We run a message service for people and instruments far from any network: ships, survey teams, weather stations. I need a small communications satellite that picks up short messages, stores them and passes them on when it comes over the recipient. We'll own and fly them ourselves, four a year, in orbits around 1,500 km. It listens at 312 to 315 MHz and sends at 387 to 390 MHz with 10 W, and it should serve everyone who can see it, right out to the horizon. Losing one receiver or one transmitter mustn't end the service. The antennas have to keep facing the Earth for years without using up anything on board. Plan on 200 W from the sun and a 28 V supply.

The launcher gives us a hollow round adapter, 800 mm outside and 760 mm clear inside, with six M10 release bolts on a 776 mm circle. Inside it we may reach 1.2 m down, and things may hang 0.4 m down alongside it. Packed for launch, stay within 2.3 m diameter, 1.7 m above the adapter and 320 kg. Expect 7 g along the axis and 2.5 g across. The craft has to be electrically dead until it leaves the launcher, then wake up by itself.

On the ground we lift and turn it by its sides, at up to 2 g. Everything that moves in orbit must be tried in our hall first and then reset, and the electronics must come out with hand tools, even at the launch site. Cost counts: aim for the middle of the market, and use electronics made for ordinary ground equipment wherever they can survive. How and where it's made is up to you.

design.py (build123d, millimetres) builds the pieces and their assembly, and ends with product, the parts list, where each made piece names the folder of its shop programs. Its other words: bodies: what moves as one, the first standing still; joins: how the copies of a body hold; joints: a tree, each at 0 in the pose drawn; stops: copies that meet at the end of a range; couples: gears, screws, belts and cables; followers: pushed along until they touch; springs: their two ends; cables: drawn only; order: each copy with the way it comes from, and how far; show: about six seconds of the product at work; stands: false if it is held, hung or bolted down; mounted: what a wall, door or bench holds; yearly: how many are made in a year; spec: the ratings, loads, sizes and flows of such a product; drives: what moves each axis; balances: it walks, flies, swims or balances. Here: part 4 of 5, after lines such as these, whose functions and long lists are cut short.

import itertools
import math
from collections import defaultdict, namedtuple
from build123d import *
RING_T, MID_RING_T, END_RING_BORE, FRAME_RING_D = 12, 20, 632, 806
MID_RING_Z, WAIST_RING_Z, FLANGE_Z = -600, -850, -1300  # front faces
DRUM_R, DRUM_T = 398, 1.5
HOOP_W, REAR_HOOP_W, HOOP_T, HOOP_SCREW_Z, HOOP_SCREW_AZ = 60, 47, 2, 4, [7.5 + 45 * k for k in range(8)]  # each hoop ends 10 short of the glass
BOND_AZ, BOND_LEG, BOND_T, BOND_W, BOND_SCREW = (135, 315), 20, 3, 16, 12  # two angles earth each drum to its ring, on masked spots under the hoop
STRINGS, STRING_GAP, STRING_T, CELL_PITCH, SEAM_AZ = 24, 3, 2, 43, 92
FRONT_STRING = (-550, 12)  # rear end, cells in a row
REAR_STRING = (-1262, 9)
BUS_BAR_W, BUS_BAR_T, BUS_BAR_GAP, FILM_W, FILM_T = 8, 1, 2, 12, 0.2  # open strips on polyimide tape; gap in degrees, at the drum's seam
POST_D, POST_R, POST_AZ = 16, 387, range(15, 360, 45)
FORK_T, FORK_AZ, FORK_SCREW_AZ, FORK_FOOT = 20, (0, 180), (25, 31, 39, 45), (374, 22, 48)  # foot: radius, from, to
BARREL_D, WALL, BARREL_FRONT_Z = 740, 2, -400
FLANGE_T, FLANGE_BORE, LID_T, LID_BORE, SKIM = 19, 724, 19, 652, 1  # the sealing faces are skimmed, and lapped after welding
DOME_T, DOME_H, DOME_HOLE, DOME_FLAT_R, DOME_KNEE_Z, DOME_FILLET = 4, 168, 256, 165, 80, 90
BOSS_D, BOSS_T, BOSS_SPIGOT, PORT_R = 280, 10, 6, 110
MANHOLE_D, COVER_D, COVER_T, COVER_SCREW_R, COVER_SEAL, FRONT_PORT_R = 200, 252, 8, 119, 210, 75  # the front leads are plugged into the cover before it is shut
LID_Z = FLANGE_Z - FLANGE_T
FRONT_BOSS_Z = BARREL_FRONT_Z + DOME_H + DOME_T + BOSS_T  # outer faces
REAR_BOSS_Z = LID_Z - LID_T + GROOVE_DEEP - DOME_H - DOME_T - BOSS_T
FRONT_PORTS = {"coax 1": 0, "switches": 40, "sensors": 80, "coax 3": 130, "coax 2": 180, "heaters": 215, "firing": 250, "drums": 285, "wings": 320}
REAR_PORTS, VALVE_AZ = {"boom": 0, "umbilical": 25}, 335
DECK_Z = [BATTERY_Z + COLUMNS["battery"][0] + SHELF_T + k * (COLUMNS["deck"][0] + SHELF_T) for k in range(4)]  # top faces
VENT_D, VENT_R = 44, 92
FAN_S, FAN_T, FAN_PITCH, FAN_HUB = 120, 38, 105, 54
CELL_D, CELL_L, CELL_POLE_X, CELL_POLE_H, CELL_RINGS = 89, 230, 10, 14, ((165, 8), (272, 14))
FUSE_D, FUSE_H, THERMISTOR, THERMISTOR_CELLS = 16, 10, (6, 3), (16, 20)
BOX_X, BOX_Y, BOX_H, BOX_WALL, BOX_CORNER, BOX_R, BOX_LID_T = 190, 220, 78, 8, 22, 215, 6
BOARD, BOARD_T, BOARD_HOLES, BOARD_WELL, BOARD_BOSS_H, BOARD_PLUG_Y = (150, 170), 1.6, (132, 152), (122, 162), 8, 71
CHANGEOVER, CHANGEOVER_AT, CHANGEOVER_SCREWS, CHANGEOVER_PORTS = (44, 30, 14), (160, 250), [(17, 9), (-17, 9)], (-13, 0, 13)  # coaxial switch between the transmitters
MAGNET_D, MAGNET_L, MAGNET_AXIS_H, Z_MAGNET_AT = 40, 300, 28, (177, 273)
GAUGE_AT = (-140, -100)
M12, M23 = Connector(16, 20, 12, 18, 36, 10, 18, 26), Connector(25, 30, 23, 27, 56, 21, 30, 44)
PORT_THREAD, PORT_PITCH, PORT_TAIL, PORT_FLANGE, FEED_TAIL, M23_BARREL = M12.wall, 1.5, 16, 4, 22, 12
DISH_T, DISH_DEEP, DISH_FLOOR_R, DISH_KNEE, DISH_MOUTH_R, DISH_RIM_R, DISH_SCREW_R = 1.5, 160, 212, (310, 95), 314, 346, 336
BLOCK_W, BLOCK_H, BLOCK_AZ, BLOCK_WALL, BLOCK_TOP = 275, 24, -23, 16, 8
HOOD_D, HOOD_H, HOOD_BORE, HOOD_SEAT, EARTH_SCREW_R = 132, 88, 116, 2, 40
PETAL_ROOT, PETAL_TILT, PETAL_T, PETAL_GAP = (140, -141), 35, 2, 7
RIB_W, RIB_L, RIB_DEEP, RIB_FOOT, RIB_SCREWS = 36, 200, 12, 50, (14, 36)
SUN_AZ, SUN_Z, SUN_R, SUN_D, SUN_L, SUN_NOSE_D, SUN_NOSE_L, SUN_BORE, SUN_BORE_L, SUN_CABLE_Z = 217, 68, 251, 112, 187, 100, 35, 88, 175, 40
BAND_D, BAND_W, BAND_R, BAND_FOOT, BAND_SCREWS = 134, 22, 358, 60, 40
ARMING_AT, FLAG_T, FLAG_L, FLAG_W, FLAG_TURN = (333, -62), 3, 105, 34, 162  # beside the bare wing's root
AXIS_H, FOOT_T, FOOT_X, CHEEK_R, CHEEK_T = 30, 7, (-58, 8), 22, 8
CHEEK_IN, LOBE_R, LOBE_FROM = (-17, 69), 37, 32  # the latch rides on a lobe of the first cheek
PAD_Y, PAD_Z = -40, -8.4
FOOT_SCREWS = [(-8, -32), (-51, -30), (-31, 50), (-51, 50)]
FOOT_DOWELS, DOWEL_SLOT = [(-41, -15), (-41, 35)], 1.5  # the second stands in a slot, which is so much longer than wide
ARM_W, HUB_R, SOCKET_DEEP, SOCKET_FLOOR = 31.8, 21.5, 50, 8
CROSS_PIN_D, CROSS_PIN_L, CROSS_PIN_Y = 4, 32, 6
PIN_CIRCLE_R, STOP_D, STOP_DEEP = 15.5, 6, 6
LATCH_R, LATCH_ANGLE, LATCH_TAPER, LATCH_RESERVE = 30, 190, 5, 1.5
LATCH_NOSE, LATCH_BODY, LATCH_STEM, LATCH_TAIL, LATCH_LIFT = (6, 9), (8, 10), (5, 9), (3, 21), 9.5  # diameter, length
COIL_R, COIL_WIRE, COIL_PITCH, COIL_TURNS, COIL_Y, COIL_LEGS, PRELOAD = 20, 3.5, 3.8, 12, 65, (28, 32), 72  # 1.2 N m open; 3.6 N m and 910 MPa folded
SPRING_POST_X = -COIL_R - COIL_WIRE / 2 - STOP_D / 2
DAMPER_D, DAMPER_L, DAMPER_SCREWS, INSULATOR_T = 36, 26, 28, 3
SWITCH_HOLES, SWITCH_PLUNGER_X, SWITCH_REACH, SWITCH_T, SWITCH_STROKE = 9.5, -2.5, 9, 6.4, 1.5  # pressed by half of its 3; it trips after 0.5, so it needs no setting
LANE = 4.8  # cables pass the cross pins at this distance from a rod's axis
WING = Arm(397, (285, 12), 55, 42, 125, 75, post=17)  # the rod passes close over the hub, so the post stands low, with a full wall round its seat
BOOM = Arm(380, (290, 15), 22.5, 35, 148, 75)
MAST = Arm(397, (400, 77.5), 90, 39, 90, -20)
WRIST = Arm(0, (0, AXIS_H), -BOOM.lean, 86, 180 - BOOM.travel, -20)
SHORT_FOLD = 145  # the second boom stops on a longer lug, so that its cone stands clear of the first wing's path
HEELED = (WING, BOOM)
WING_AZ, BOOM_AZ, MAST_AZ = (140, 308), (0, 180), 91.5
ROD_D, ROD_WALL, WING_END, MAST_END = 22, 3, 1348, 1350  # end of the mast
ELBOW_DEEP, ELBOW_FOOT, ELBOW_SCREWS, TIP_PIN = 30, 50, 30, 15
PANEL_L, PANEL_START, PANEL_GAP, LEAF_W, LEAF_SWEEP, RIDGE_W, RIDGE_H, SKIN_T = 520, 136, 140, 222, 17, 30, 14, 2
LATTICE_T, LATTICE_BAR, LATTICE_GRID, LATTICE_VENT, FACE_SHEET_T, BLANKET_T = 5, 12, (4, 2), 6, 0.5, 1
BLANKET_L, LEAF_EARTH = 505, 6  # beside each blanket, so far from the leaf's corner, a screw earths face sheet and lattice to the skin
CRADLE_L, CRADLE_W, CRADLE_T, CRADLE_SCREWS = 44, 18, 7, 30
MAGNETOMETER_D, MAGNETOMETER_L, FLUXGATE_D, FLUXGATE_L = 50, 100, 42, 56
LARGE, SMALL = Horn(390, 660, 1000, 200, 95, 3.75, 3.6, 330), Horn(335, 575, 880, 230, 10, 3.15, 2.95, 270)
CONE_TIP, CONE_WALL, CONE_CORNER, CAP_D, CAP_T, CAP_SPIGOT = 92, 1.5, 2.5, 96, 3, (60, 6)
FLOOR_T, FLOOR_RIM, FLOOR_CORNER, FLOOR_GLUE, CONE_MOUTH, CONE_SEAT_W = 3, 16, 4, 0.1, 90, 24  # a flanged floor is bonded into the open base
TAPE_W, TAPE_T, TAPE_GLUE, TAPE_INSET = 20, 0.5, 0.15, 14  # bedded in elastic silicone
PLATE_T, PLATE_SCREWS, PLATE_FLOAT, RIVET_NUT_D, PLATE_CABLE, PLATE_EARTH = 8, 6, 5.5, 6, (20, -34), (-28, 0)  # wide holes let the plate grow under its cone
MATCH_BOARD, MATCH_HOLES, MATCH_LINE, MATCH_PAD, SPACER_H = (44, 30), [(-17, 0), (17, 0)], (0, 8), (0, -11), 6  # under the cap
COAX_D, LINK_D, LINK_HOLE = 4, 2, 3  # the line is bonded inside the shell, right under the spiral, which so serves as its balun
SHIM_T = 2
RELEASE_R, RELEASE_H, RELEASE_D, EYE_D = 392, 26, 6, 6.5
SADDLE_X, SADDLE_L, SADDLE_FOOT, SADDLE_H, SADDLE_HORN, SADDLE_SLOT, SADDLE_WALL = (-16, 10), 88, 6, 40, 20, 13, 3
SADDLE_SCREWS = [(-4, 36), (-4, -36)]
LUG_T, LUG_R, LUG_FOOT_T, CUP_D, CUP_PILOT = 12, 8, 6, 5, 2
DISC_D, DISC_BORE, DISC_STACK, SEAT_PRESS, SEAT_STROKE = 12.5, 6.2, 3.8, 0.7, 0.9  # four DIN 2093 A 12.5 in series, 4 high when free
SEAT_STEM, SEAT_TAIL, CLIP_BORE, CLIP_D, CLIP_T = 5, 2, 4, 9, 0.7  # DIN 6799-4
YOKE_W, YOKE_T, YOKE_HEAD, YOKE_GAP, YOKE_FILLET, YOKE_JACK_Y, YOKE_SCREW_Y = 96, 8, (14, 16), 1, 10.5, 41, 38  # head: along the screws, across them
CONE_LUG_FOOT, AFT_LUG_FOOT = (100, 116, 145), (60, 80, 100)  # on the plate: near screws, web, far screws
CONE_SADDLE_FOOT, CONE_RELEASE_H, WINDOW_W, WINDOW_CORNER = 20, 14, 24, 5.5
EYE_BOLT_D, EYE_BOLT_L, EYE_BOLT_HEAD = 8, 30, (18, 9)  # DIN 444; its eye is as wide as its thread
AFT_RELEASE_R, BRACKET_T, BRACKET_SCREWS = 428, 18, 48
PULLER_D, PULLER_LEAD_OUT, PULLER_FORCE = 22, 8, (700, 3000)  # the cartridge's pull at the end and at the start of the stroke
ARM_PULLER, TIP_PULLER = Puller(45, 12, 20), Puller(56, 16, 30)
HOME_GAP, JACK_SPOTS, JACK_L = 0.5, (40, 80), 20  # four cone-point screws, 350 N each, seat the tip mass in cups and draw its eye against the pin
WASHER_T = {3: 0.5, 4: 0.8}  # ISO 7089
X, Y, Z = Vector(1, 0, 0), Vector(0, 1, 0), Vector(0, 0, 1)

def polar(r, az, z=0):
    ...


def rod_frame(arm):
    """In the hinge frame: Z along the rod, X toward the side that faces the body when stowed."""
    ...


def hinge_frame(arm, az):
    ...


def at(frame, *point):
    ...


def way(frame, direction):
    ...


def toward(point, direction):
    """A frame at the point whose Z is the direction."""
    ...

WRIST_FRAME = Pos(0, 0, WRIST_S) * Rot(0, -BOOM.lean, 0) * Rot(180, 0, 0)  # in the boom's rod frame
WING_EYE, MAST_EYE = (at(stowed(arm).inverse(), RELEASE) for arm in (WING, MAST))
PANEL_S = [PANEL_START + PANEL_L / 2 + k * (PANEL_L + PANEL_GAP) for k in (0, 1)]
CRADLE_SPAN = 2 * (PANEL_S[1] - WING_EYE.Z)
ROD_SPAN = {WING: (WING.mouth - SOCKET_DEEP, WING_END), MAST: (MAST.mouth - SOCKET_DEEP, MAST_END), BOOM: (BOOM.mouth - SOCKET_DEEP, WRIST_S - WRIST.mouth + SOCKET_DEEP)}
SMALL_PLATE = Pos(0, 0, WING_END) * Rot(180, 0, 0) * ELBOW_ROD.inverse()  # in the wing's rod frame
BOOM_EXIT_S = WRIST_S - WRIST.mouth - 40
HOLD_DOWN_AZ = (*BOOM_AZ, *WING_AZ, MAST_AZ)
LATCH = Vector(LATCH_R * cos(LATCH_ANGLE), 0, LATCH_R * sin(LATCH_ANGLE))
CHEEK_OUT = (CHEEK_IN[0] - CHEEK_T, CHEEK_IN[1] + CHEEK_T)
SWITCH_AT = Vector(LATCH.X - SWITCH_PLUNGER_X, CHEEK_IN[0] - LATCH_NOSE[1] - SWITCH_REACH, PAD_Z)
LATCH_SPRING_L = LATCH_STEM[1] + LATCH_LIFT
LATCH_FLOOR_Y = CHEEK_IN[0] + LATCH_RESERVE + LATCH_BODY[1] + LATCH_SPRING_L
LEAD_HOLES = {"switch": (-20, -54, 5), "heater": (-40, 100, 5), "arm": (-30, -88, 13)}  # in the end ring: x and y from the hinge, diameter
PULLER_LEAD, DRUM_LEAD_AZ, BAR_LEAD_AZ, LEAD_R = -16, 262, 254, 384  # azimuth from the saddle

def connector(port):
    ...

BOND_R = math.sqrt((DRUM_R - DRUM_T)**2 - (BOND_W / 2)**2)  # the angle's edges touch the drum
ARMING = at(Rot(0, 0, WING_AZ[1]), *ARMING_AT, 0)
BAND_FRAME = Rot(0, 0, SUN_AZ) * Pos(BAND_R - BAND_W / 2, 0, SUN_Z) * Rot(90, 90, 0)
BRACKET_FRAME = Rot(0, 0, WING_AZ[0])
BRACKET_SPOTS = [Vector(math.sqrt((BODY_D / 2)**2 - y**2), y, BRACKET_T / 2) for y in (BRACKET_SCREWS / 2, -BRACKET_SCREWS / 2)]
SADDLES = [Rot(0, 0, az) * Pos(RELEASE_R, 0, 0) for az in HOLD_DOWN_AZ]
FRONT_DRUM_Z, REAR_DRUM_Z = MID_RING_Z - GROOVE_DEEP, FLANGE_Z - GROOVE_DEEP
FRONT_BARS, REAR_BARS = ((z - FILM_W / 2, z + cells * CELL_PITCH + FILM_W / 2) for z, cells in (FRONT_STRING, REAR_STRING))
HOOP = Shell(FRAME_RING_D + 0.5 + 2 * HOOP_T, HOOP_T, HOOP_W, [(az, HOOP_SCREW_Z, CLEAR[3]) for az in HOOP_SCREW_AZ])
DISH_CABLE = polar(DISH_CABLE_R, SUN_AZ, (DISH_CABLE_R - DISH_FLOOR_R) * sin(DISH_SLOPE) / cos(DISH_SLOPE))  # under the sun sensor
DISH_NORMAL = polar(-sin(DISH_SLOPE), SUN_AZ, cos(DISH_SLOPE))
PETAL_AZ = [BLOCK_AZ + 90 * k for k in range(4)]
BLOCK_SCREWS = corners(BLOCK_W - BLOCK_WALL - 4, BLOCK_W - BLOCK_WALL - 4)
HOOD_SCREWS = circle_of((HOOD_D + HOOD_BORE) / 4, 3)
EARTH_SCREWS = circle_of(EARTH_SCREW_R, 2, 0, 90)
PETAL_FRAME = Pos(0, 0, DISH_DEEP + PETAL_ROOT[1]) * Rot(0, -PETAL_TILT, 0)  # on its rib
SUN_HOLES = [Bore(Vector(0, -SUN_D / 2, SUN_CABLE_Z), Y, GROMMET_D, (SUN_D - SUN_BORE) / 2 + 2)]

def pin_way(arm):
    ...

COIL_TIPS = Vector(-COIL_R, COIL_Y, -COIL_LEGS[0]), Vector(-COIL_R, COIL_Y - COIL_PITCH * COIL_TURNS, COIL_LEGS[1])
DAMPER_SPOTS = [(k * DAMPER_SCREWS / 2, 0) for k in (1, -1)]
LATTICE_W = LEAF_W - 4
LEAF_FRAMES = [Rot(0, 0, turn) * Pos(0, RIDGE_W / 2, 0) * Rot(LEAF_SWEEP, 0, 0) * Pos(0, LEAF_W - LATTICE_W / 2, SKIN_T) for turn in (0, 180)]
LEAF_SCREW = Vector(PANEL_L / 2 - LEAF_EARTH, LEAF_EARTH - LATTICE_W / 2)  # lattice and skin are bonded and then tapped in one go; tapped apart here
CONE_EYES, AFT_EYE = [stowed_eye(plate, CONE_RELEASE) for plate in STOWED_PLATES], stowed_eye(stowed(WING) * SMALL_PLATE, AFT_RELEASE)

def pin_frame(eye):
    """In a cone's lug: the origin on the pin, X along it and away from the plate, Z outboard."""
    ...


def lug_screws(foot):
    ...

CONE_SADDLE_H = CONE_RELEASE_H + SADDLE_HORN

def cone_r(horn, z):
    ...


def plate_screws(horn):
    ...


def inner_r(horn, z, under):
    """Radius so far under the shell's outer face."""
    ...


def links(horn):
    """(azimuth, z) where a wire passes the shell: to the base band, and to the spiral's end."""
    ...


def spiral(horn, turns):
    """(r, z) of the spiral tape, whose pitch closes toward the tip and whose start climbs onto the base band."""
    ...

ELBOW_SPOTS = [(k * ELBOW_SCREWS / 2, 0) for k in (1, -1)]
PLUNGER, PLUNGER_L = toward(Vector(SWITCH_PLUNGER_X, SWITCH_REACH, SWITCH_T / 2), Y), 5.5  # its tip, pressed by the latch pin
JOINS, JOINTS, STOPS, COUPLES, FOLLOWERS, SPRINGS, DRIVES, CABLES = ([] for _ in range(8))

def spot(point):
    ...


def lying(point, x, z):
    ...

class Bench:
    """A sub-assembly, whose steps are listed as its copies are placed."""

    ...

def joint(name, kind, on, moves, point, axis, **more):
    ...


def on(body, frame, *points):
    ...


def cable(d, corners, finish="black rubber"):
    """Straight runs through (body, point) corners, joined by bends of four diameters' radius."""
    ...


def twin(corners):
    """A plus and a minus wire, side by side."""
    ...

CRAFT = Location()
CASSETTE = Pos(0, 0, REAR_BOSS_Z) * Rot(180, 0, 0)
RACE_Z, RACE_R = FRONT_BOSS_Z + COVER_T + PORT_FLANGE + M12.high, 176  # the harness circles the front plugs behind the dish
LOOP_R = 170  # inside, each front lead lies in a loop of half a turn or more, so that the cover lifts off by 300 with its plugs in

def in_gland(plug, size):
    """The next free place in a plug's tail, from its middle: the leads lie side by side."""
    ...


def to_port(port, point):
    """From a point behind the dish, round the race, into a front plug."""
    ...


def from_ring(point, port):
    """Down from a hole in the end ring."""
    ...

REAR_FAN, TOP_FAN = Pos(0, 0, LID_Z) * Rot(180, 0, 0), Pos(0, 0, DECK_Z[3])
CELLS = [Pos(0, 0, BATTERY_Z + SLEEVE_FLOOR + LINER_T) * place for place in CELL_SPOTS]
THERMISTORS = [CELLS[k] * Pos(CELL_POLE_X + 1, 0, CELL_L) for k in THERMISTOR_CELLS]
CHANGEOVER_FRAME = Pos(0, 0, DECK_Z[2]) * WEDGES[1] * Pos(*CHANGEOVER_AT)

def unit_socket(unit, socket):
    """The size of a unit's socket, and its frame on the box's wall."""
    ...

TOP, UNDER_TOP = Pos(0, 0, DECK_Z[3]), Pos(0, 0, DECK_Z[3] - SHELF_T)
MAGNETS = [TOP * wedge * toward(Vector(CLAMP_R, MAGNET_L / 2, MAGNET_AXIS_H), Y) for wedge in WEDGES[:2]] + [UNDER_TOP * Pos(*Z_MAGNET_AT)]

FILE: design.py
def wire_core():
    """Units are named by (level, wedge); their plugs' leads lie on six lanes for M12 and three for M23, and rise through the decks' windows."""
    lanes = {M12: itertools.cycle(range(172, 204, 6)), M23: itertools.cycle(range(189, 204, 7))}

    def plug(unit, socket, z, lane=None):
        size, wall = unit_socket(unit, socket)
        tail = wall * Pos(in_gland((unit, socket), size))
        foot = at(tail, Z * ((lane or next(lanes[size])) - BOX_Y / 2))
        return on("body", tail, Z * (PORT_FLANGE + size.length)) + on("body", CRAFT, foot, (foot.X, foot.Y, z))

    def link(d, first, second, lift):
        z = DECK_Z[max(first[0][0], second[0][0])] + BOX_H + lift
        cable(d, plug(*first, z) + plug(*second, z)[::-1], "white plastic")

    chain = [(1, 2), (0, 2), (0, 1), (1, 1), (1, 0), (0, 0), (0, 3), (1, 3), (2, 3)]  # power and data bus
    for k, (first, second) in enumerate(zip(chain, chain[1:])):
        link(5, (first, 1), (second, 0), 40 + 12 * (k % 2))
    for first, second in (((2, 0), (1, 0)), ((2, 2), (1, 2))):  # coaxial, from filter to receiver
        lane = next(lanes[M12])
        cable(4, plug(first, 2, 0, lane)[:2] + plug(second, 2, 0, lane)[1::-1], "copper")
    for x, unit, lift in zip(CHANGEOVER_PORTS, ((0, 1), (2, 1), (1, 1)), (-58, 56, -34)):  # each transmitter's lead also carries the pulse for its coil
        port, high = -CHANGEOVER[1] / 2 - 10, CHANGEOVER[2] / 2
        cable(4, on("body", CHANGEOVER_FRAME, (x, port, high), (x, port - 28, high), (x, port - 28, lift)) + plug(unit, 2, DECK_Z[2] + lift)[::-1], "copper")
    ends = [("coax 1", (2, 0), 0), ("coax 3", (2, 1), 0), ("coax 2", (2, 2), 0), ("switches", (1, 3), 2), ("sensors", (0, 0), 2), ("heaters", (2, 3), 2), ("firing", (2, 3), 2),
            ("drums", (0, 2), 2), ("wings", (0, 3), 2), ("firing", (0, 2), 2), ("firing", (0, 3), 2)]
    for k, (port, *end) in enumerate(ends):
        z, last = DECK_Z[3] + 90 + 6 * k, FRONT_PORTS[port]
        riser = plug(*end, z)
        first = math.degrees(math.atan2(riser[-1][1].Y, riser[-1][1].X)) + 30
        turn = (last - first - 150) % 360 + 120
        count = math.ceil(turn / 45)
        loop = [polar(LOOP_R, first + turn * i / count, z) for i in range(count + 1)]
        tail = polar(FRONT_PORT_R, last, FRONT_BOSS_Z + COVER_T - FEED_TAIL - connector(port).length) + in_gland(("inner", port), connector(port))
        cable(4, riser + on("body", CRAFT, *loop, (tail.X, tail.Y, z), tail), "copper" if "coax" in port else "white plastic")
    driver, over = ((2, 3), 1), DECK_Z[3] + 72
    for frame in MAGNETS[:2]:
        lead = at(frame, 0, 0, -MAGNET_L - 18)
        twin(plug(*driver, over) + on("body", CRAFT, (lead.X, lead.Y, over), lead, at(frame, 0, 0, -MAGNET_L)))
    lead = at(MAGNETS[2], 0, 0, -MAGNET_L)
    twin(on("body", CRAFT, lead, lead - Z * 24, (140, 172, lead.Z - 24), (140, 172, DECK_Z[2] + 150)) + plug(*driver, DECK_Z[2] + 150)[::-1])
    twin(plug((0, 2), 2, over) + on("body", TOP_FAN, (0, -FAN_S / 2 - 24, 72), (0, -FAN_S / 2 - 24, FAN_T / 2), (0, -FAN_S / 2, FAN_T / 2)))
    cable(3, plug((0, 0), 2, over + 6) + on("body", TOP, (*GAUGE_AT, 78), (*GAUGE_AT, 50)), "white plastic")
    for k, (port, end, vent) in enumerate((("boom", ((2, 3), 2), 0), ("umbilical", ((0, 3), 2), 270))):  # up beside the duct
        tail, z = at(CASSETTE, polar(PORT_R, REAR_PORTS[port], -PORT_TAIL)), DECK_Z[end[0][0]] + 112
        cable(5, on("body", CRAFT, tail, tail + Z * 40, polar(VENT_R + 8, vent, LID_Z - 70), polar(VENT_R + 8, vent, z)) + plug(*end, z)[::-1], "white plastic")
    z, side = DECK_Z[0] + 100, at(REAR_FAN, 0, FAN_S / 2, FAN_T / 2)
    twin(on("body", CRAFT, side, side - Y * 24, (0, side.Y - 24, z)) + plug((0, 3), 2, z)[::-1])
    for frame, unit in zip(THERMISTORS, ((0, 2), (0, 3))):
        cable(2, on("body", frame, (0, 0, THERMISTOR[1]), (0, 0, 48)) + plug(unit, 2, frame.position.Z + 48)[::-1], "white plastic")
    pole = lambda cell, sign, lift=0: on("body", cell, (0, sign * CELL_POLE_X, CELL_L + CELL_POLE_H + lift))
    for first, second in zip(CELLS, CELLS[1:]):  # 22 cells in series
        cable(4, pole(first, 1) + pole(first, 1, 18) + pole(second, -1, 18) + pole(second, -1), "red plastic")
    for cell, sign in ((CELLS[0], -1), (CELLS[-1], 1)):
        for unit in ((0, 2), (0, 3)):
            start, z = pole(cell, sign, FUSE_H * (sign > 0)), CELLS[0].position.Z + CELL_L + CELL_POLE_H + 28
            end = plug(unit, 2, z)[::-1]
            clear = on("body", CRAFT, polar(200, 290, z)) if unit == (0, 2) else []  # round the duct
            cable(4, start + pole(cell, sign, 28) + clear + end, "red plastic" if sign > 0 else "black plastic")


# ---- jacket
def build_drum(name, z, strings, bar_heights, seat):
    """The strings lie in parallel between a minus bar and a plus bar, whose leads are potted in the drum's holes."""
    bench, gap = Bench(name.lower()), math.degrees(STRING_GAP / DRUM_R)
    drum = bench.drum = bench.put(name, Pos(0, 0, z), join=(seat, "glue"))
    for height, come in zip(bar_heights, (-Z, Z)):
        film = bench.lay("Bar film", Pos(0, 0, height - FILM_W / 2), "wound", drum)
        bench.put("Bus bar", Pos(0, 0, height - BUS_BAR_W / 2), 70, come, join=(film, "glue"))
    for az in (SEAM_AZ + 360 * k / STRINGS for k in range(STRINGS)):
        bench.put(name.replace("drum", "cell string"), Rot(0, 0, az + gap / 2) * Pos(0, 0, strings[0]), 10, polar(1, az + 180 / STRINGS), join=(drum, "glue"))
    for height, side, colour in zip(bar_heights, (1, -1), ("black plastic", "red plastic")):
        r = LEAD_R + side * 1.5 - 7 * (strings == FRONT_STRING)
        riser = polar(r, DRUM_LEAD_AZ, height + side * 22)
        cable(2.5, on("body", CRAFT, polar(DRUM_R + FILM_T, BAR_LEAD_AZ, height), polar(r, BAR_LEAD_AZ, height), riser) + from_ring(riser, "drums"), colour)
    return bench


def build_puller(bench, name, frame, kind="Puller", size=ARM_PULLER):
    case, pin = bench.place(f"{kind} case", frame), bench.place(f"{kind} pin", frame, name)
    bench.step([case, pin], -way(frame, Z), size.nose + 4)
    joint(name, "slide", "body", name, frame.position, way(frame, Z), range=[0, size.stroke])
    STOPS.extend({"joint": name, "at": end, "between": [pin, case]} for end in (0, size.stroke))
    DRIVES.append({"joint": name, "by": [case, pin], "rated": PULLER_FORCE[0], "peak": PULLER_FORCE[1], "speed": 2000})


ARM_NAMES, SEAT_CONES, CONE_SADDLES = ["boom 1", "boom 2", "wing 1", "wing 2", "mast"], {}, {}


def fit_puller(bench, name, frame):
    """Gives the start of its lead."""
    build_puller(bench, f"{name} release", frame)
    return on("body", frame, (0, 0, -ARM_PULLER.length), (0, 0, -ARM_PULLER.length - PULLER_LEAD_OUT))


def build_hold_down(bench, name, base):
    """To stow an arm, its lug is pressed onto the cone with a clamp and the pin is reset."""
    frame = base * Pos(0, 0, SHIM_T)
    unit, seat, wall = Bench(f"{name} saddle"), f"{name} seat", frame * lying((SADDLE_X[0] + SADDLE_WALL, 0, RELEASE_H), -Z, X)
    saddle = unit.put("Saddle", frame)
    stack = unit.put("Disc spring stack", wall, 30)
    cone = SEAT_CONES[name] = unit.put("Seat cone", wall, 35, body=seat)
    clip = unit.put("Clip", wall * Pos(0, 0, -SADDLE_WALL - CLIP_T), 20, way(frame, Z), seat, (cone, "snap"))
    bench.put("Saddle shim", base, 10)
    bench.take(unit, way(frame, Z), 10)
    bench.screws("Cap screw", 5, 20, frame * Pos(0, 0, SADDLE_FOOT), SADDLE_SCREWS)
    joint(seat, "slide", "body", seat, wall.position, way(wall, Z), range=[-SEAT_STROKE, 0])
    STOPS.extend([{"joint": seat, "at": 0, "between": [clip, saddle]}, {"joint": seat, "at": -SEAT_STROKE, "between": [cone, saddle]}])
    SPRINGS.append({"copy": stack, "from": ["body", spot(wall.position)], "to": [seat, spot(at(wall, 0, 0, DISC_STACK))]})
    return fit_puller(bench, name, frame * toward(Vector(0, -SADDLE_HORN, RELEASE_H), Y))


def build_cone_hold_down(bench, name, base):
    """To stow a head, its jack screws are backed off, the pin is reset through the loose eye, and the screws are run into their cups with 1.1 N m."""
    frame = base * Pos(0, 0, SHIM_T)
    bench.put("Saddle shim", base, 10)
    CONE_SADDLES[name] = bench.put("Cone saddle", frame, 10)
    bench.screws("Cap screw", 5, 35, frame * Pos(0, 0, CONE_SADDLE_FOOT), SADDLE_SCREWS)
    return fit_puller(bench, name, frame * toward(Z * CONE_SADDLE_H, -Z))


def seat_lug(name, lug):
    FOLLOWERS.append({"joint": f"{name} seat", "between": [SEAT_CONES[name], lug], "toward": 1})


def build_waist():
    bench = Bench("waist")
    bench.ring = bench.put("Waist ring", Pos(0, 0, WAIST_RING_Z - RING_T))
    for name, saddle, az in zip(ARM_NAMES, SADDLES, HOLD_DOWN_AZ):
        start = (build_cone_hold_down if az in BOOM_AZ else build_hold_down)(bench, name, Pos(0, 0, WAIST_RING_Z) * saddle)
        riser = polar(LEAD_R, az + PULLER_LEAD, start[-1][1].Z)
        cable(3, start + on("body", CRAFT, riser) + from_ring(riser, "firing"))
    return bench


def boom_plug(z):
    """From above into the plug on the rear boss."""
    return on("body", CASSETTE * Pos(in_gland("boom", M23)), (PORT_R, 0, z), (PORT_R, 0, PORT_FLANGE + M23.length))


def build_aft_hold_down():
    """Its lead is laced to the lid, between the launch feet, and over the rear dome."""
    bench, foot = Bench("aft hold-down"), BRACKET_FRAME * Pos(AFT_RELEASE_R, 0, LID_Z - LID_T)
    bench.put("Aft bracket", foot)
    start, face, az = build_cone_hold_down(bench, "cone 3", foot * Pos(0, 0, BRACKET_T)), LID_Z - LID_T - 3, WING_AZ[0] - 12.5
    over_dome = [polar(AFT_RELEASE_R - 10, az, start[-1][1].Z), polar(AFT_RELEASE_R - 10, az, face), polar(BARREL_D / 2 + 6, az, face), polar(BARREL_D / 2 + 6, az, REAR_BOSS_Z + DOME_KNEE_Z)]
    round_boss = [polar(190, az * k / 4, REAR_BOSS_Z + 6) for k in range(4, 0, -1)]
    cable(3, start + on("body", CRAFT, *over_dome, *round_boss) + on("body", CASSETTE, (160, 0, 85)) + boom_plug(85))
    MAIN.take(bench, way(foot, X), 10)
    MAIN.screws("Cap screw", 6, 50, foot, [(SADDLE_X[1], p.Y, p.Z) for p in BRACKET_SPOTS], X)

def build_mid_ring():
    bench, back = Bench("mid ring"), Pos(0, 0, MID_RING_Z - MID_RING_T)
    forks = [back * Rot(0, 0, az) * Pos(0, 0, -FORK_T) for az in FORK_AZ]
    bench.ring = bench.put("Mid ring", back)
    bench.put_all("Handling fork", forks, 10, -Z)
    bench.screws("Cap screw", 8, 35, CRAFT, [at(fork, polar(POST_R, az)) for fork in forks for az in FORK_SCREW_AZ], -Z)
    return bench


def fit_drum(bench, drum, z, travel):
    """z: the face of the ring that it stands in, and is earthed to."""
    angles = [Rot(0, 0, az) * lying((BOND_R, 0, z), -X, Y) for az in BOND_AZ]
    bench.put_all("Bonding angle", angles, 10, Z)
    bench.screws("Cap screw", 4, 10, CRAFT, [at(angle, BOND_SCREW, BOND_T, 0) for angle in angles])
    bench.take(drum, Z, travel)
    for az in BOND_AZ:
        bench.screws("Button screw", 4, 6, CRAFT, [polar(DRUM_R, az, z + BOND_SCREW)], polar(1, az))


def build_hoop(bench, piece, z, come, travel):
    bench.put(piece, Pos(0, 0, z), travel, come)
    for az in HOOP_SCREW_AZ:
        bench.screws("Button screw", 3, 8, CRAFT, [polar(HOOP.d / 2, az, z + HOOP_SCREW_Z)], polar(1, az))


def build_jacket(bench, shell):
    """Gives the front drum, which the end ring closes."""
    posts = lambda z: [Pos(polar(POST_R, az, z)) * Rot(0, 0, az) for az in POST_AZ]
    bench.put_all("Rear post", posts(FLANGE_Z), 20)
    rear, waist = build_drum("Rear drum", REAR_DRUM_Z, REAR_STRING, REAR_BARS, shell.flange), build_waist()
    fit_drum(bench, rear, FLANGE_Z, 1150)
    bench.take(waist, Z, 700)
    bench.lay("Drum bond", Pos(0, 0, WAIST_RING_Z - RING_T), "poured", rear.drum, waist.ring)
    bench.put_all("Waist post", posts(WAIST_RING_Z), 30)
    bench.lay("Ring potting", Pos(0, 0, WAIST_RING_Z - RING_T), "poured", waist.ring, shell.barrel)
    middle = build_mid_ring()
    bench.take(middle, Z, 470)
    bench.put_all("Front post", posts(MID_RING_Z), 40)
    bench.lay("Ring potting", Pos(0, 0, MID_RING_Z - RING_T), "poured", middle.ring, shell.barrel)
    front = build_drum("Front drum", FRONT_DRUM_Z, FRONT_STRING, FRONT_BARS, middle.ring)
    fit_drum(bench, front, MID_RING_Z, 620)
    build_hoop(bench, "Hoop", MID_RING_Z - MID_RING_T, Z, 630)
    build_hoop(bench, "Rear hoop", LID_Z, -Z, 270)
    return front.drum


# ---- end face
BLOCK = Rot(0, 0, BLOCK_AZ) * Pos(0, 0, -DISH_DEEP)


def build_sensor_head():
    bench = Bench("sensor head")
    block = bench.put("Mirror block", BLOCK)
    bench.put("Grommet", BLOCK * toward(Z * (BLOCK_H - BLOCK_TOP), -Z), 8, join=(block, "glue"))
    for piece, screws in (("Sensor hood", HOOD_SCREWS), ("Earth sensor", EARTH_SCREWS)):
        bench.put(piece, BLOCK * Pos(0, 0, BLOCK_H - HOOD_SEAT), HOOD_H + 5)
        bench.screws("Cap screw", 4, 16, BLOCK * Pos(0, 0, BLOCK_H - BLOCK_TOP), screws, -Z)
    cable(4, on("body", CRAFT, (0, 0, BLOCK_H - HOOD_SEAT - DISH_DEEP), (0, 0, RACE_Z)) + to_port("sensors", polar(1, 105)))
    return bench


def build_dish():
    bench, behind = Bench("dish"), Pos(0, 0, -DISH_DEEP - DISH_T)
    dish = bench.put("Dish", Pos(0, 0, -DISH_DEEP))
    bench.put_all("Rivet nut", [BLOCK * Pos(p) for p in BLOCK_SCREWS], 14, join=(dish, "crimp"))
    bench.put("Grommet", toward(DISH_CABLE - Z * DISH_DEEP, DISH_NORMAL), 8, join=(dish, "glue"))
    for k, az in enumerate(PETAL_AZ):
        petal, foot = Bench(f"petal {k + 1}"), Rot(0, 0, az) * Pos(PETAL_ROOT[0], 0, -DISH_DEEP)
        rib = petal.put("Petal rib", foot)
        petal.put_all("Petal leaf", [foot * PETAL_FRAME, foot * PETAL_FRAME * Pos(0, 0, PETAL_T) * Rot(180, 0, 0)], 10, join=(rib, "glue"))  # silver-filled epoxy, which earths them
        bench.take(petal, Z, DISH_DEEP)
    bench.screws("Cap screw", 4, 10, behind, [polar(PETAL_ROOT[0] + x, az) for az in PETAL_AZ for x in RIB_SCREWS], -Z)
    return bench


def build_end_face():
    bench, behind = Bench("end face"), Pos(0, 0, -RING_T)
    bench.ring = bench.put("End ring", behind)
    bench.take(build_dish(), -Z, 30)
    bench.screws("Cap screw", 4, 10, behind, [polar(DISH_SCREW_R, az, -DISH_T) for az in POST_AZ], -Z)
    sun, tube = Bench("sun sensor"), BAND_FRAME * Pos(0, 0, SUN_R - BAND_R + BAND_W / 2)
    housing = sun.put("Sun sensor housing", tube)
    sun.put("Sun sensor", tube * Pos(0, 0, SUN_L), 65, join=(housing, "glue"))
    sun.put("Sensor band", BAND_FRAME, 100)
    sun.put("Grommet", tube * toward(SUN_HOLES[0].at, -Y), 8, join=(housing, "glue"))
    sun.screws("Set screw", 5, 10, BAND_FRAME, [(0, SUN_D / 2 + 10, BAND_W / 2)], Y)
    bench.take(sun, Z, 20)
    bench.screws("Cap screw", 5, 20, behind * Rot(0, 0, SUN_AZ), [(BAND_R, k * BAND_SCREWS / 2) for k in (1, -1)], -Z)
    hole = [DISH_CABLE - Z * DISH_DEEP + DISH_NORMAL * k for k in (30, -30)]
    cable(4, on("body", tube, (0, 0, SUN_L - 60), (0, 0, SUN_CABLE_Z), (0, -SUN_D / 2 - 24, SUN_CABLE_Z)) + on("body", CRAFT, *hole) + from_ring(hole[1], "sensors"))
    arming = Pos(ARMING) * Rot(0, 0, WING_AZ[1] + FLAG_TURN)
    bench.put("Sealed socket", arming, 20)
    bench.put("Arming flag", arming * Pos(0, 0, PORT_FLANGE), 10)
    bench.put("Arming plug", arming * Pos(0, 0, PORT_FLANGE + FLAG_T), 12)
    cable(3, on("body", arming, (0, 0, -PORT_TAIL)) + from_ring(ARMING, "firing"))
    return bench


# ---- arms
def build_hinge(name, arm, frame, arm_piece, fixed, turning, parent):
    """fixed: the body of the clevis; turning: the body of the arm; parent: which of the two carries the other."""
    along, latch = way(frame, Y), f"{name} latch"
    elbow, seat = Bench(f"{name} arm", turning), frame * Pos(LATCH)
    lever = elbow.put(arm_piece, frame)
    elbow.put("Dowel 6x16", frame * toward(Vector(SPRING_POST_X, ARM_W / 2 - 8.5, arm.post), Y), 12, join=(lever, "press"))
    pusher = elbow.put("Latch spring", seat * toward(Y * LATCH_FLOOR_Y, -Y), 32)
    pin = elbow.put("Latch pin", seat * toward(Y * CHEEK_IN[0], Y), 45, -along, latch)
    elbow.put("Latch knob", seat * toward(Y * (ARM_W / 2 + LATCH_RESERVE + 0.1), Y), 10, body=latch)
    bench, drive = Bench(f"{name} hinge", fixed), frame * lying((0, 0, 0), pin_way(arm), Y)
    clevis = bench.put("Clevis", frame)
    for y, side in zip(CHEEK_IN, (Y, -Y)):
        bench.put("Bush", frame * toward(Y * y, side), 10, join=(clevis, "press"))
    bench.take(elbow, path=[along * 10, way(frame, Z) * 70])
    coil, wound = Bench(f"{name} coil", fixed), frame * lying(Y * COIL_Y, -X, -Y)
    coil.put("Spring mandrel", frame * toward(Y * (ARM_W / 2 + 0.15), Y))
    spring = coil.put("Torsion spring", wound, 60, along)
    bench.take(coil, way(frame, Z), 60)
    axle = bench.put("Hinge shaft", drive, 110, body=turning)
    JOINS.append([axle, bench.put("Spring pin", frame * toward(Y * CROSS_PIN_Y, pin_way(arm)), 40, body=turning, join=(lever, "press")), "press"])
    stop = bench.put("Dowel 6x16", frame * toward(Vector(PIN_CIRCLE_R, CHEEK_IN[0] + STOP_DEEP - 16, 0), Y), 18, -along, join=(clevis, "press"))
    build_rotary(bench, "Damper", frame * lying(Y * CHEEK_OUT[1], Z, Y), drive * Pos(0, 0, CHEEK_OUT[1]), turning)
    sensor = f"{name} switch"
    switch, plunger = bench.place("Microswitch", frame * Pos(SWITCH_AT)), bench.place("Switch plunger", frame * Pos(SWITCH_AT) * PLUNGER, sensor)
    bench.step([switch, plunger], way(frame, Z), 40)
    bench.screws("Cap screw", 2, 12, frame * Pos(SWITCH_AT), [(k * SWITCH_HOLES / 2, 0, SWITCH_T) for k in (1, -1)])
    lifted = {latch: LATCH_LIFT}
    joint(name, "hinge", parent, turning if parent == fixed else fixed, frame.position, along * (1 if parent == fixed else -1), range=[0, arm.travel], after=lifted, holds_by=[pin, clevis])
    joint(latch, "slide", turning, latch, seat.position, along, range=[0, LATCH_LIFT])
    joint(sensor, "slide", fixed, sensor, at(frame * Pos(SWITCH_AT), PLUNGER.position), along, range=[-SWITCH_STROKE, SWITCH_STROKE])
    FOLLOWERS.append({"joint": sensor, "between": [plunger, pin], "toward": 1})
    STOPS.extend({"joint": sensor, "at": end, "between": [plunger, switch]} for end in (-SWITCH_STROKE, SWITCH_STROKE))
    STOPS.extend([{"joint": name, "at": 0, "between": [lever, clevis if arm in HEELED else stop]}, {"joint": name, "at": arm.travel, "between": [lever, stop]}])
    STOPS.extend([{"joint": latch, "at": 0, "between": [pin, clevis]}, {"joint": latch, "at": LATCH_LIFT, "between": [pin, lever]}])
    SPRINGS.append({"copy": spring, "from": [fixed, spot(at(frame, COIL_TIPS[0]))], "to": [turning, spot(at(frame, COIL_TIPS[1]))]})
    SPRINGS.append({"copy": pusher, "from": [turning, spot(at(seat, Y * LATCH_FLOOR_Y))], "to": [latch, spot(at(seat, Y * (LATCH_FLOOR_Y - LATCH_SPRING_L)))]})
    bench.lever, bench.clevis = lever, clevis
    return bench


def build_rotary(bench, kind, face, hub, turning):
    """A damper or a potentiometer on the flat of a shaft."""
    bench.put("Insulator", face, 20)
    bench.step([bench.place(f"{kind} case", face * Pos(0, 0, INSULATOR_T)), bench.place(f"{kind} hub", hub * Pos(0, 0, INSULATOR_T + 0.1), turning)], way(face, Z), 16)
    bench.screws("Cap screw", 3, 35, face * Pos(0, 0, INSULATOR_T + DAMPER_L), DAMPER_SPOTS)


def cross_pin(bench, frame, s, pieces, body):
    pin = bench.put("Spring pin", frame * toward(Z * s, -Y), CROSS_PIN_L + 2, body=body)
    JOINS.extend([pin, piece, "press"] for piece in pieces)


def cone_frame(plate):
    """plate: the frame of the cone plate's open back."""
    return plate * Pos(0, 0, -PLATE_T) * Rot(180, 0, 0)


def cap_frame(horn):
    """In the cone's frame; turned so that the board's pad faces the spiral's end."""
    return Pos(0, 0, horn.length - CAP_T) * Rot(0, 0, links(horn)[1][0] - 90)


UNDER_CAP = Pos(0, 0, -CAP_SPIGOT[1]) * Rot(180, 0, 0)
MATCH_FACE = UNDER_CAP * Pos(0, 0, SPACER_H + BOARD_T)


def build_cone(name, horn, plate, body):
    """The line's shield goes to the spiral's tip end; its core goes through the matching board to cap and tip band. The base band is earthed to the plate."""
    size, frame = "Large" if horn == LARGE else "Small", cone_frame(plate)
    bench, ahead = Bench(f"{name} shell", body), way(frame, Z)
    shell = bench.put(f"{size} cone", frame)
    floor = bench.put(f"{size} cone floor", frame, FLOOR_RIM + 5, -ahead, join=(shell, "glue"))
    bench.put_all("Rivet nut", [frame * toward(p, -Z) for p in plate_screws(horn)], 14, join=(floor, "crimp"))
    cage = Bench(f"{name} spiral", body)  # soldered on a metal form, then slipped over the shell
    tape = cage.put(f"{size} spiral", frame * Rot(0, 0, horn.start), join=(shell, "glue"))
    JOINS.append([cage.put(f"{size} base band", frame, 30, -ahead, join=(tape, "solder")), shell, "glue"])
    bench.take(cage, ahead, horn.length)
    tip = bench.put(f"{size} tip band", frame, 30, join=(shell, "glue"))
    feed, top = Bench(f"{name} feed", body), frame * cap_frame(horn)
    JOINS.append([feed.put("Cone cap", top, join=(shell, "glue")), tip, "glue"])  # with a fillet of silver-filled epoxy all round the band
    feed.put_all("Spacer", [top * UNDER_CAP * Pos(p) for p in MATCH_HOLES], 10)
    feed.put("Matching board", top * UNDER_CAP * Pos(0, 0, SPACER_H), 10)
    feed.screws("Cap screw", 3, 12, top * MATCH_FACE, MATCH_HOLES)
    bench.take(feed, ahead, 30)
    through = [on(body, frame, polar(cone_r(horn, z) - 12, az, z), polar(cone_r(horn, z) + TAPE_GLUE, az, z)) for az, z in links(horn)]
    earth = on(body, frame, *[(*PLATE_EARTH, z) for z in (WASHER_T[3] + 3, FLOOR_RIM + LINK_HOLE)])
    pad = on(body, top * MATCH_FACE, MATCH_PAD, (*MATCH_PAD, 16))
    for start, end in zip((earth, pad), through):  # braids, soldered to the tapes; the first has a tag under the plate's screw
        cable(LINK_D, start + end, "copper")
    return bench


def fit_cone(bench, name, horn, plate, seat, body):
    inside = cone_frame(plate)
    bench.put("Grommet", plate * Pos(*PLATE_CABLE), 8, join=(seat, "glue"))
    bench.put("Washer M3", inside * Pos(*PLATE_EARTH), 5)
    bench.screws("Cap screw", 3, 8, inside * Pos(0, 0, WASHER_T[3]), [PLATE_EARTH])
    bench.take(build_cone(name, horn, plate, body), -way(plate, Z), 30)
    bench.put_all("Washer M4", [plate * Pos(p) for p in plate_screws(horn)], 5)
    bench.screws("Cap screw", 4, 20, plate * Pos(0, 0, WASHER_T[4]), plate_screws(horn))


def fit_plate_lug(bench, piece, plate, eye, foot):
    """Gives the jack screws. The eye bolt is set with thread-locking compound while the pin is through it."""
    frame = plate * Rot(90, 0, 0)
    pin = frame * pin_frame(eye)
    bench.put(piece, frame, 10, way(plate, Z))
    bench.screws("Sunk screw", 5, 16, plate * Pos(0, 0, -PLATE_T), lug_screws(foot), -Z)
    bench.put("Eye bolt", pin * Pos(0, 0, (EYE_BOLT_D - RELEASE_D) / 2), EYE_BOLT_L, way(pin, -Z))
    return bench.put_all("Jack screw", [pin * Pos(0, k * YOKE_JACK_Y, SADDLE_X[1]) for k in (1, -1)], JACK_L + 2, way(pin, -Z))


def into_cone(horn, plate, body, lift):
    """The end of a coaxial lead: through the plate, up the inside of the shell along the spiral, and onto the matching board."""
    frame, count, board = cone_frame(plate), math.floor(horn.turns * 16), cap_frame(horn) * MATCH_FACE
    heights = [(horn.start - 360 * k / 16, spiral(horn, k / 16)[1]) for k in range(1, count - 1)]
    winding = [polar(inner_r(horn, z, CONE_WALL + COAX_D / 2 + 0.5), az, z) for az, z in heights]
    return on(body, plate, (*PLATE_CABLE, lift), (*PLATE_CABLE, -PLATE_T - winding[0].Z)) + on(body, frame, *winding, at(board, *MATCH_LINE, 30), at(board, *MATCH_LINE, 0))


def into_rod(name, arm, az, port, h, y=0):
    """From a front plug to the inside of a rod. The lead crosses the joint on its axis, where folding only twists it."""
    frame, behind, (x_hole, y_hole, _) = hinge_frame(arm, az), arm.mouth - SOCKET_DEEP - SOCKET_FLOOR - 22, LEAD_HOLES["arm"]
    rod, abreast = frame * rod_frame(arm), frame * Pos(0.45 * h, 0, 0) * Pos(0, y, y)
    u_turn = on(name, rod, (h, y, behind), *([(h, y - 36, behind)] if arm == MAST else [(h - 36, y - 12, behind), (-26 + h / 2, y - 28, behind + 46)]))
    crossing = on(name, abreast, *[(-26, -33, 26)] * (arm != MAST), (0, -33, 0), (0, -50, 0)) + on("body", abreast, (0, y_hole + 8, 0), (x_hole, y_hole, -4))
    return (u_turn + crossing + from_ring(crossing[-1][1], port))[::-1]


def build_arm(name, arm, az):
    frame, kind = hinge_frame(arm, az), name.split()[0].title()
    rod, bench = frame * rod_frame(arm), Bench(name, name)
    hinge = build_hinge(name, arm, frame, f"{kind} arm", "body", name, "body")
    bench.take(hinge)
    bench.rod = bench.put(f"{kind} rod", rod, SOCKET_DEEP + 5)
    cross_pin(bench, rod, arm.mouth - SOCKET_DEEP / 2, (hinge.lever, bench.rod), name)
    bench.clevis = hinge.clevis
    (sx, sy, _), (hx, hy, _) = LEAD_HOLES["switch"], LEAD_HOLES["heater"]
    cable(2, on("body", frame, SWITCH_AT + (-8, -9.2, SWITCH_T / 2), (sx, sy, PAD_Z + SWITCH_T / 2)) + from_ring(at(frame, sx, sy, 0), "switches"))
    cable(2, on("body", frame, (-DAMPER_D / 2, hy, 0), (hx, hy, 0)) + from_ring(at(frame, hx, hy, 0), "heaters"))
    return bench, rod


def build_lug(bench, rod, s, h):
    seat_lug(bench.name, bench.put("Rod lug", rod * lying((h, 0, s), Z, Y), 10, way(rod, X)))
    bench.screws("Cap screw", 5, round(h + LUG_FOOT_T - ROD_D / 2 + ROD_WALL), rod, [(h + LUG_FOOT_T, 0, s + k * CRADLE_SCREWS / 2) for k in (1, -1)], X)


def build_boom(name, az):
    (bench, rod), cone, wrist = build_arm(name, BOOM, az), name.replace("boom", "cone"), name.replace("boom", "wrist")
    frame = rod * WRIST_FRAME
    plate = frame * Pos(0, 0, -AXIS_H)
    head = Bench(f"{cone} head", cone)
    seat = head.put("Large cone plate", plate)
    short = name == "boom 2"
    jacks = fit_plate_lug(head, "Long cone lug" if short else "Cone lug", plate, CONE_EYES[short], CONE_LUG_FOOT)
    hinge = build_hinge(wrist, WRIST, frame, "Wrist arm", cone, name, name)
    fit_hinge(head, hinge, frame, seat, 14)
    fit_cone(head, cone, LARGE, plate, seat, cone)
    bench.take(head, way(rod, Z), SOCKET_DEEP + 5)
    cross_pin(bench, rod, ROD_SPAN[BOOM][1] - SOCKET_DEEP / 2, (hinge.lever, bench.rod), name)
    root = next(j for j in JOINTS if j["name"] == name)
    root["after"] |= {f"{wrist} latch": LATCH_LIFT, wrist: WRIST.travel}  # the cone is tilted first, so that it lies along the body
    if short:
        root["range"][1] = SHORT_FOLD
        next(s for s in STOPS if s["joint"] == name and s["at"]).update(at=SHORT_FOLD, between=[jacks[0], CONE_SADDLES[name]])
    exits = [on(name, rod, (-side * LANE, 0, BOOM_EXIT_S), (side * 34, 0, BOOM_EXIT_S), (side * 30, y, BOOM_EXIT_S + 30)) + on(name, frame, (0, -y, 0)) for side, y in ((1, 48), (-1, 72))]
    for side in (X, -X):
        bench.put("Grommet", rod * toward(side * ROD_D / 2 + Z * BOOM_EXIT_S, side), 8, join=(bench.rod, "glue"))
    cable(COAX_D, into_rod(name, BOOM, az, name.replace("boom", "coax"), -LANE) + exits[0] + into_cone(LARGE, plate, cone, 10))
    terminals = SWITCH_AT + (-8, -9.2, SWITCH_T / 2), SWITCH_AT + (8, -9.2, SWITCH_T / 2)
    cable(3, into_rod(name, BOOM, az, "switches", LANE) + exits[1] + on(cone, frame, terminals[0] - Y * 24, terminals[0]))
    # The wrist's heater lies between the cable's 28 V core and the switch's rest contact, so it warms until the latch drops
    cable(2, on(cone, frame, terminals[1], terminals[1] - Y * 12, (40, terminals[1].Y - 12, -24), (40, LEAD_HOLES["heater"][1], -24), (40, LEAD_HOLES["heater"][1], 0), (DAMPER_D / 2, LEAD_HOLES["heater"][1], 0)))
    return bench


def build_wing(name, az, with_cone):
    bench, rod = build_arm(name, WING, az)
    back = way(rod, X)
    for k, s in enumerate(PANEL_S):
        panel, frame = Bench(f"{name} panel {k + 1}", name), rod * lying((RIDGE_H, 0, s), Z, X)
        skin = panel.put("Panel skin", frame)
        panel.put("Grommet", frame * Pos(0, 0, SKIN_T), 8, join=(skin, "glue"))
        for leaf in LEAF_FRAMES:
            lattice = panel.put("Panel lattice", frame * leaf, 10, join=(skin, "glue"))
            sheet = panel.put("Face sheet", frame * leaf * Pos(0, 0, LATTICE_T), 10, join=(lattice, "glue"))
            face = frame * leaf * Pos(0, 0, LATTICE_T + FACE_SHEET_T)
            panel.put("Cell blanket", face * Pos((BLANKET_L - PANEL_L) / 2 + 3, 0, 0), 10, join=(sheet, "glue"))
            panel.put("Washer M3", face * Pos(LEAF_SCREW), 5)
            panel.screws("Button screw", 3, 8, face * Pos(0, 0, WASHER_T[3]), [LEAF_SCREW])
        cradles = [s + i * CRADLE_SPAN / 2 for i in (-1, 1)]
        bench.put_all("Cradle", [rod * Pos(0, 0, c) for c in cradles], 10, back, join=(bench.rod, "glue"))
        bench.take(panel, back, 10)
        if k == 1:
            build_lug(bench, rod, cradles.pop(0), RIDGE_H + SKIN_T)
        bench.screws("Cap screw", 5, 8, rod, [(RIDGE_H + SKIN_T, 0, c + i * CRADLE_SCREWS / 2) for c in cradles for i in (1, -1)], X)
        y, edge = 1.4 - 2.8 * k, at(LEAF_FRAMES[0], 0, 3 - LATTICE_W / 2, LATTICE_T + FACE_SHEET_T + BLANKET_T)
        h, side = RIDGE_H + edge.Z + 1, -math.copysign(edge.Y, y)
        cable(2.5, into_rod(name, WING, az, "wings", LANE, y) + on(name, rod, (LANE, y, s), (h, y, s), (h, side, s)))
        for pole in (20, -20):  # plus and minus across the ridge, to the second blanket
            cable(2.5, on(name, rod, (h, -side, s + pole), (h, side, s + pole)))
        # The lead's third core carries the craft's earth across the hinge, to a tag under one of the panel's screws
        tag, beside = at(LEAF_FRAMES[0], LEAF_SCREW + Z * (LATTICE_T + FACE_SHEET_T + 2)), RIDGE_W / 3
        cable(1.6, on(name, frame, (0, 0, 6), (10, beside, 6), (tag.X, beside, 6), (tag.X, beside + 4, tag.Z), tag), "green plastic")
    if not with_cone:
        bench.put("Rod cap", rod * Pos(0, 0, WING_END), 12, join=(bench.rod, "glue"))
        return bench
    plate = rod * SMALL_PLATE
    head = Bench("cone 3 head", name)
    seat = head.put("Small cone plate", plate)
    elbow = head.put("Cone elbow", plate, 10)
    head.screws("Sunk screw", 5, 16, plate * Pos(0, 0, -PLATE_T), ELBOW_SPOTS, -Z)
    fit_plate_lug(head, "Aft lug", plate, AFT_EYE, AFT_LUG_FOOT)
    fit_cone(head, "cone 3", SMALL, plate, seat, name)
    bench.take(head, way(rod, Z), ELBOW_DEEP + 5)
    cross_pin(bench, rod, WING_END - TIP_PIN, (elbow, bench.rod), name)
    cable(COAX_D, into_rod(name, WING, az, "coax 3", -LANE) + on(name, rod, (-LANE, 0, WING_END + 34)) + on(name, plate, (48, -36, 62)) + into_cone(SMALL, plate, name, 24))
    return bench


def build_mast(name, az):
    bench, rod = build_arm(name, MAST, az)
    bench.put("Cradle", rod * Pos(0, 0, MAST_EYE.Z), 10, way(rod, X), join=(bench.rod, "glue"))
    build_lug(bench, rod, MAST_EYE.Z, RIDGE_H)
    frame = rod * Pos(0, 0, MAST_END - 2 * TIP_PIN)
    housing = bench.put("Magnetometer housing", frame, 35)
    cross_pin(bench, rod, MAST_END - TIP_PIN, (housing, bench.rod), name)
    bench.put("Fluxgate", frame * Pos(0, 0, MAGNETOMETER_L - FLUXGATE_L), FLUXGATE_L + 5, join=(housing, "glue"))
    cable(4, into_rod(name, MAST, az, "sensors", -LANE) + on(name, frame, (-LANE, 0, MAGNETOMETER_L - FLUXGATE_L)))
    return bench


def fit_hinge(bench, hinge, frame, seat, screw_length, body=None):
    """Two dowels locate a hinge's foot, four screws hold it."""
    bench.put_all("Dowel 4x12", [frame * Pos(x, y, -AXIS_H - 7) for x, y in FOOT_DOWELS], 10, body=body, join=(seat, "press"))
    bench.take(hinge, way(frame, Z), 70)
    bench.screws("Cap screw", 5, screw_length, frame * Pos(0, 0, FOOT_T - AXIS_H), FOOT_SCREWS, body=body)
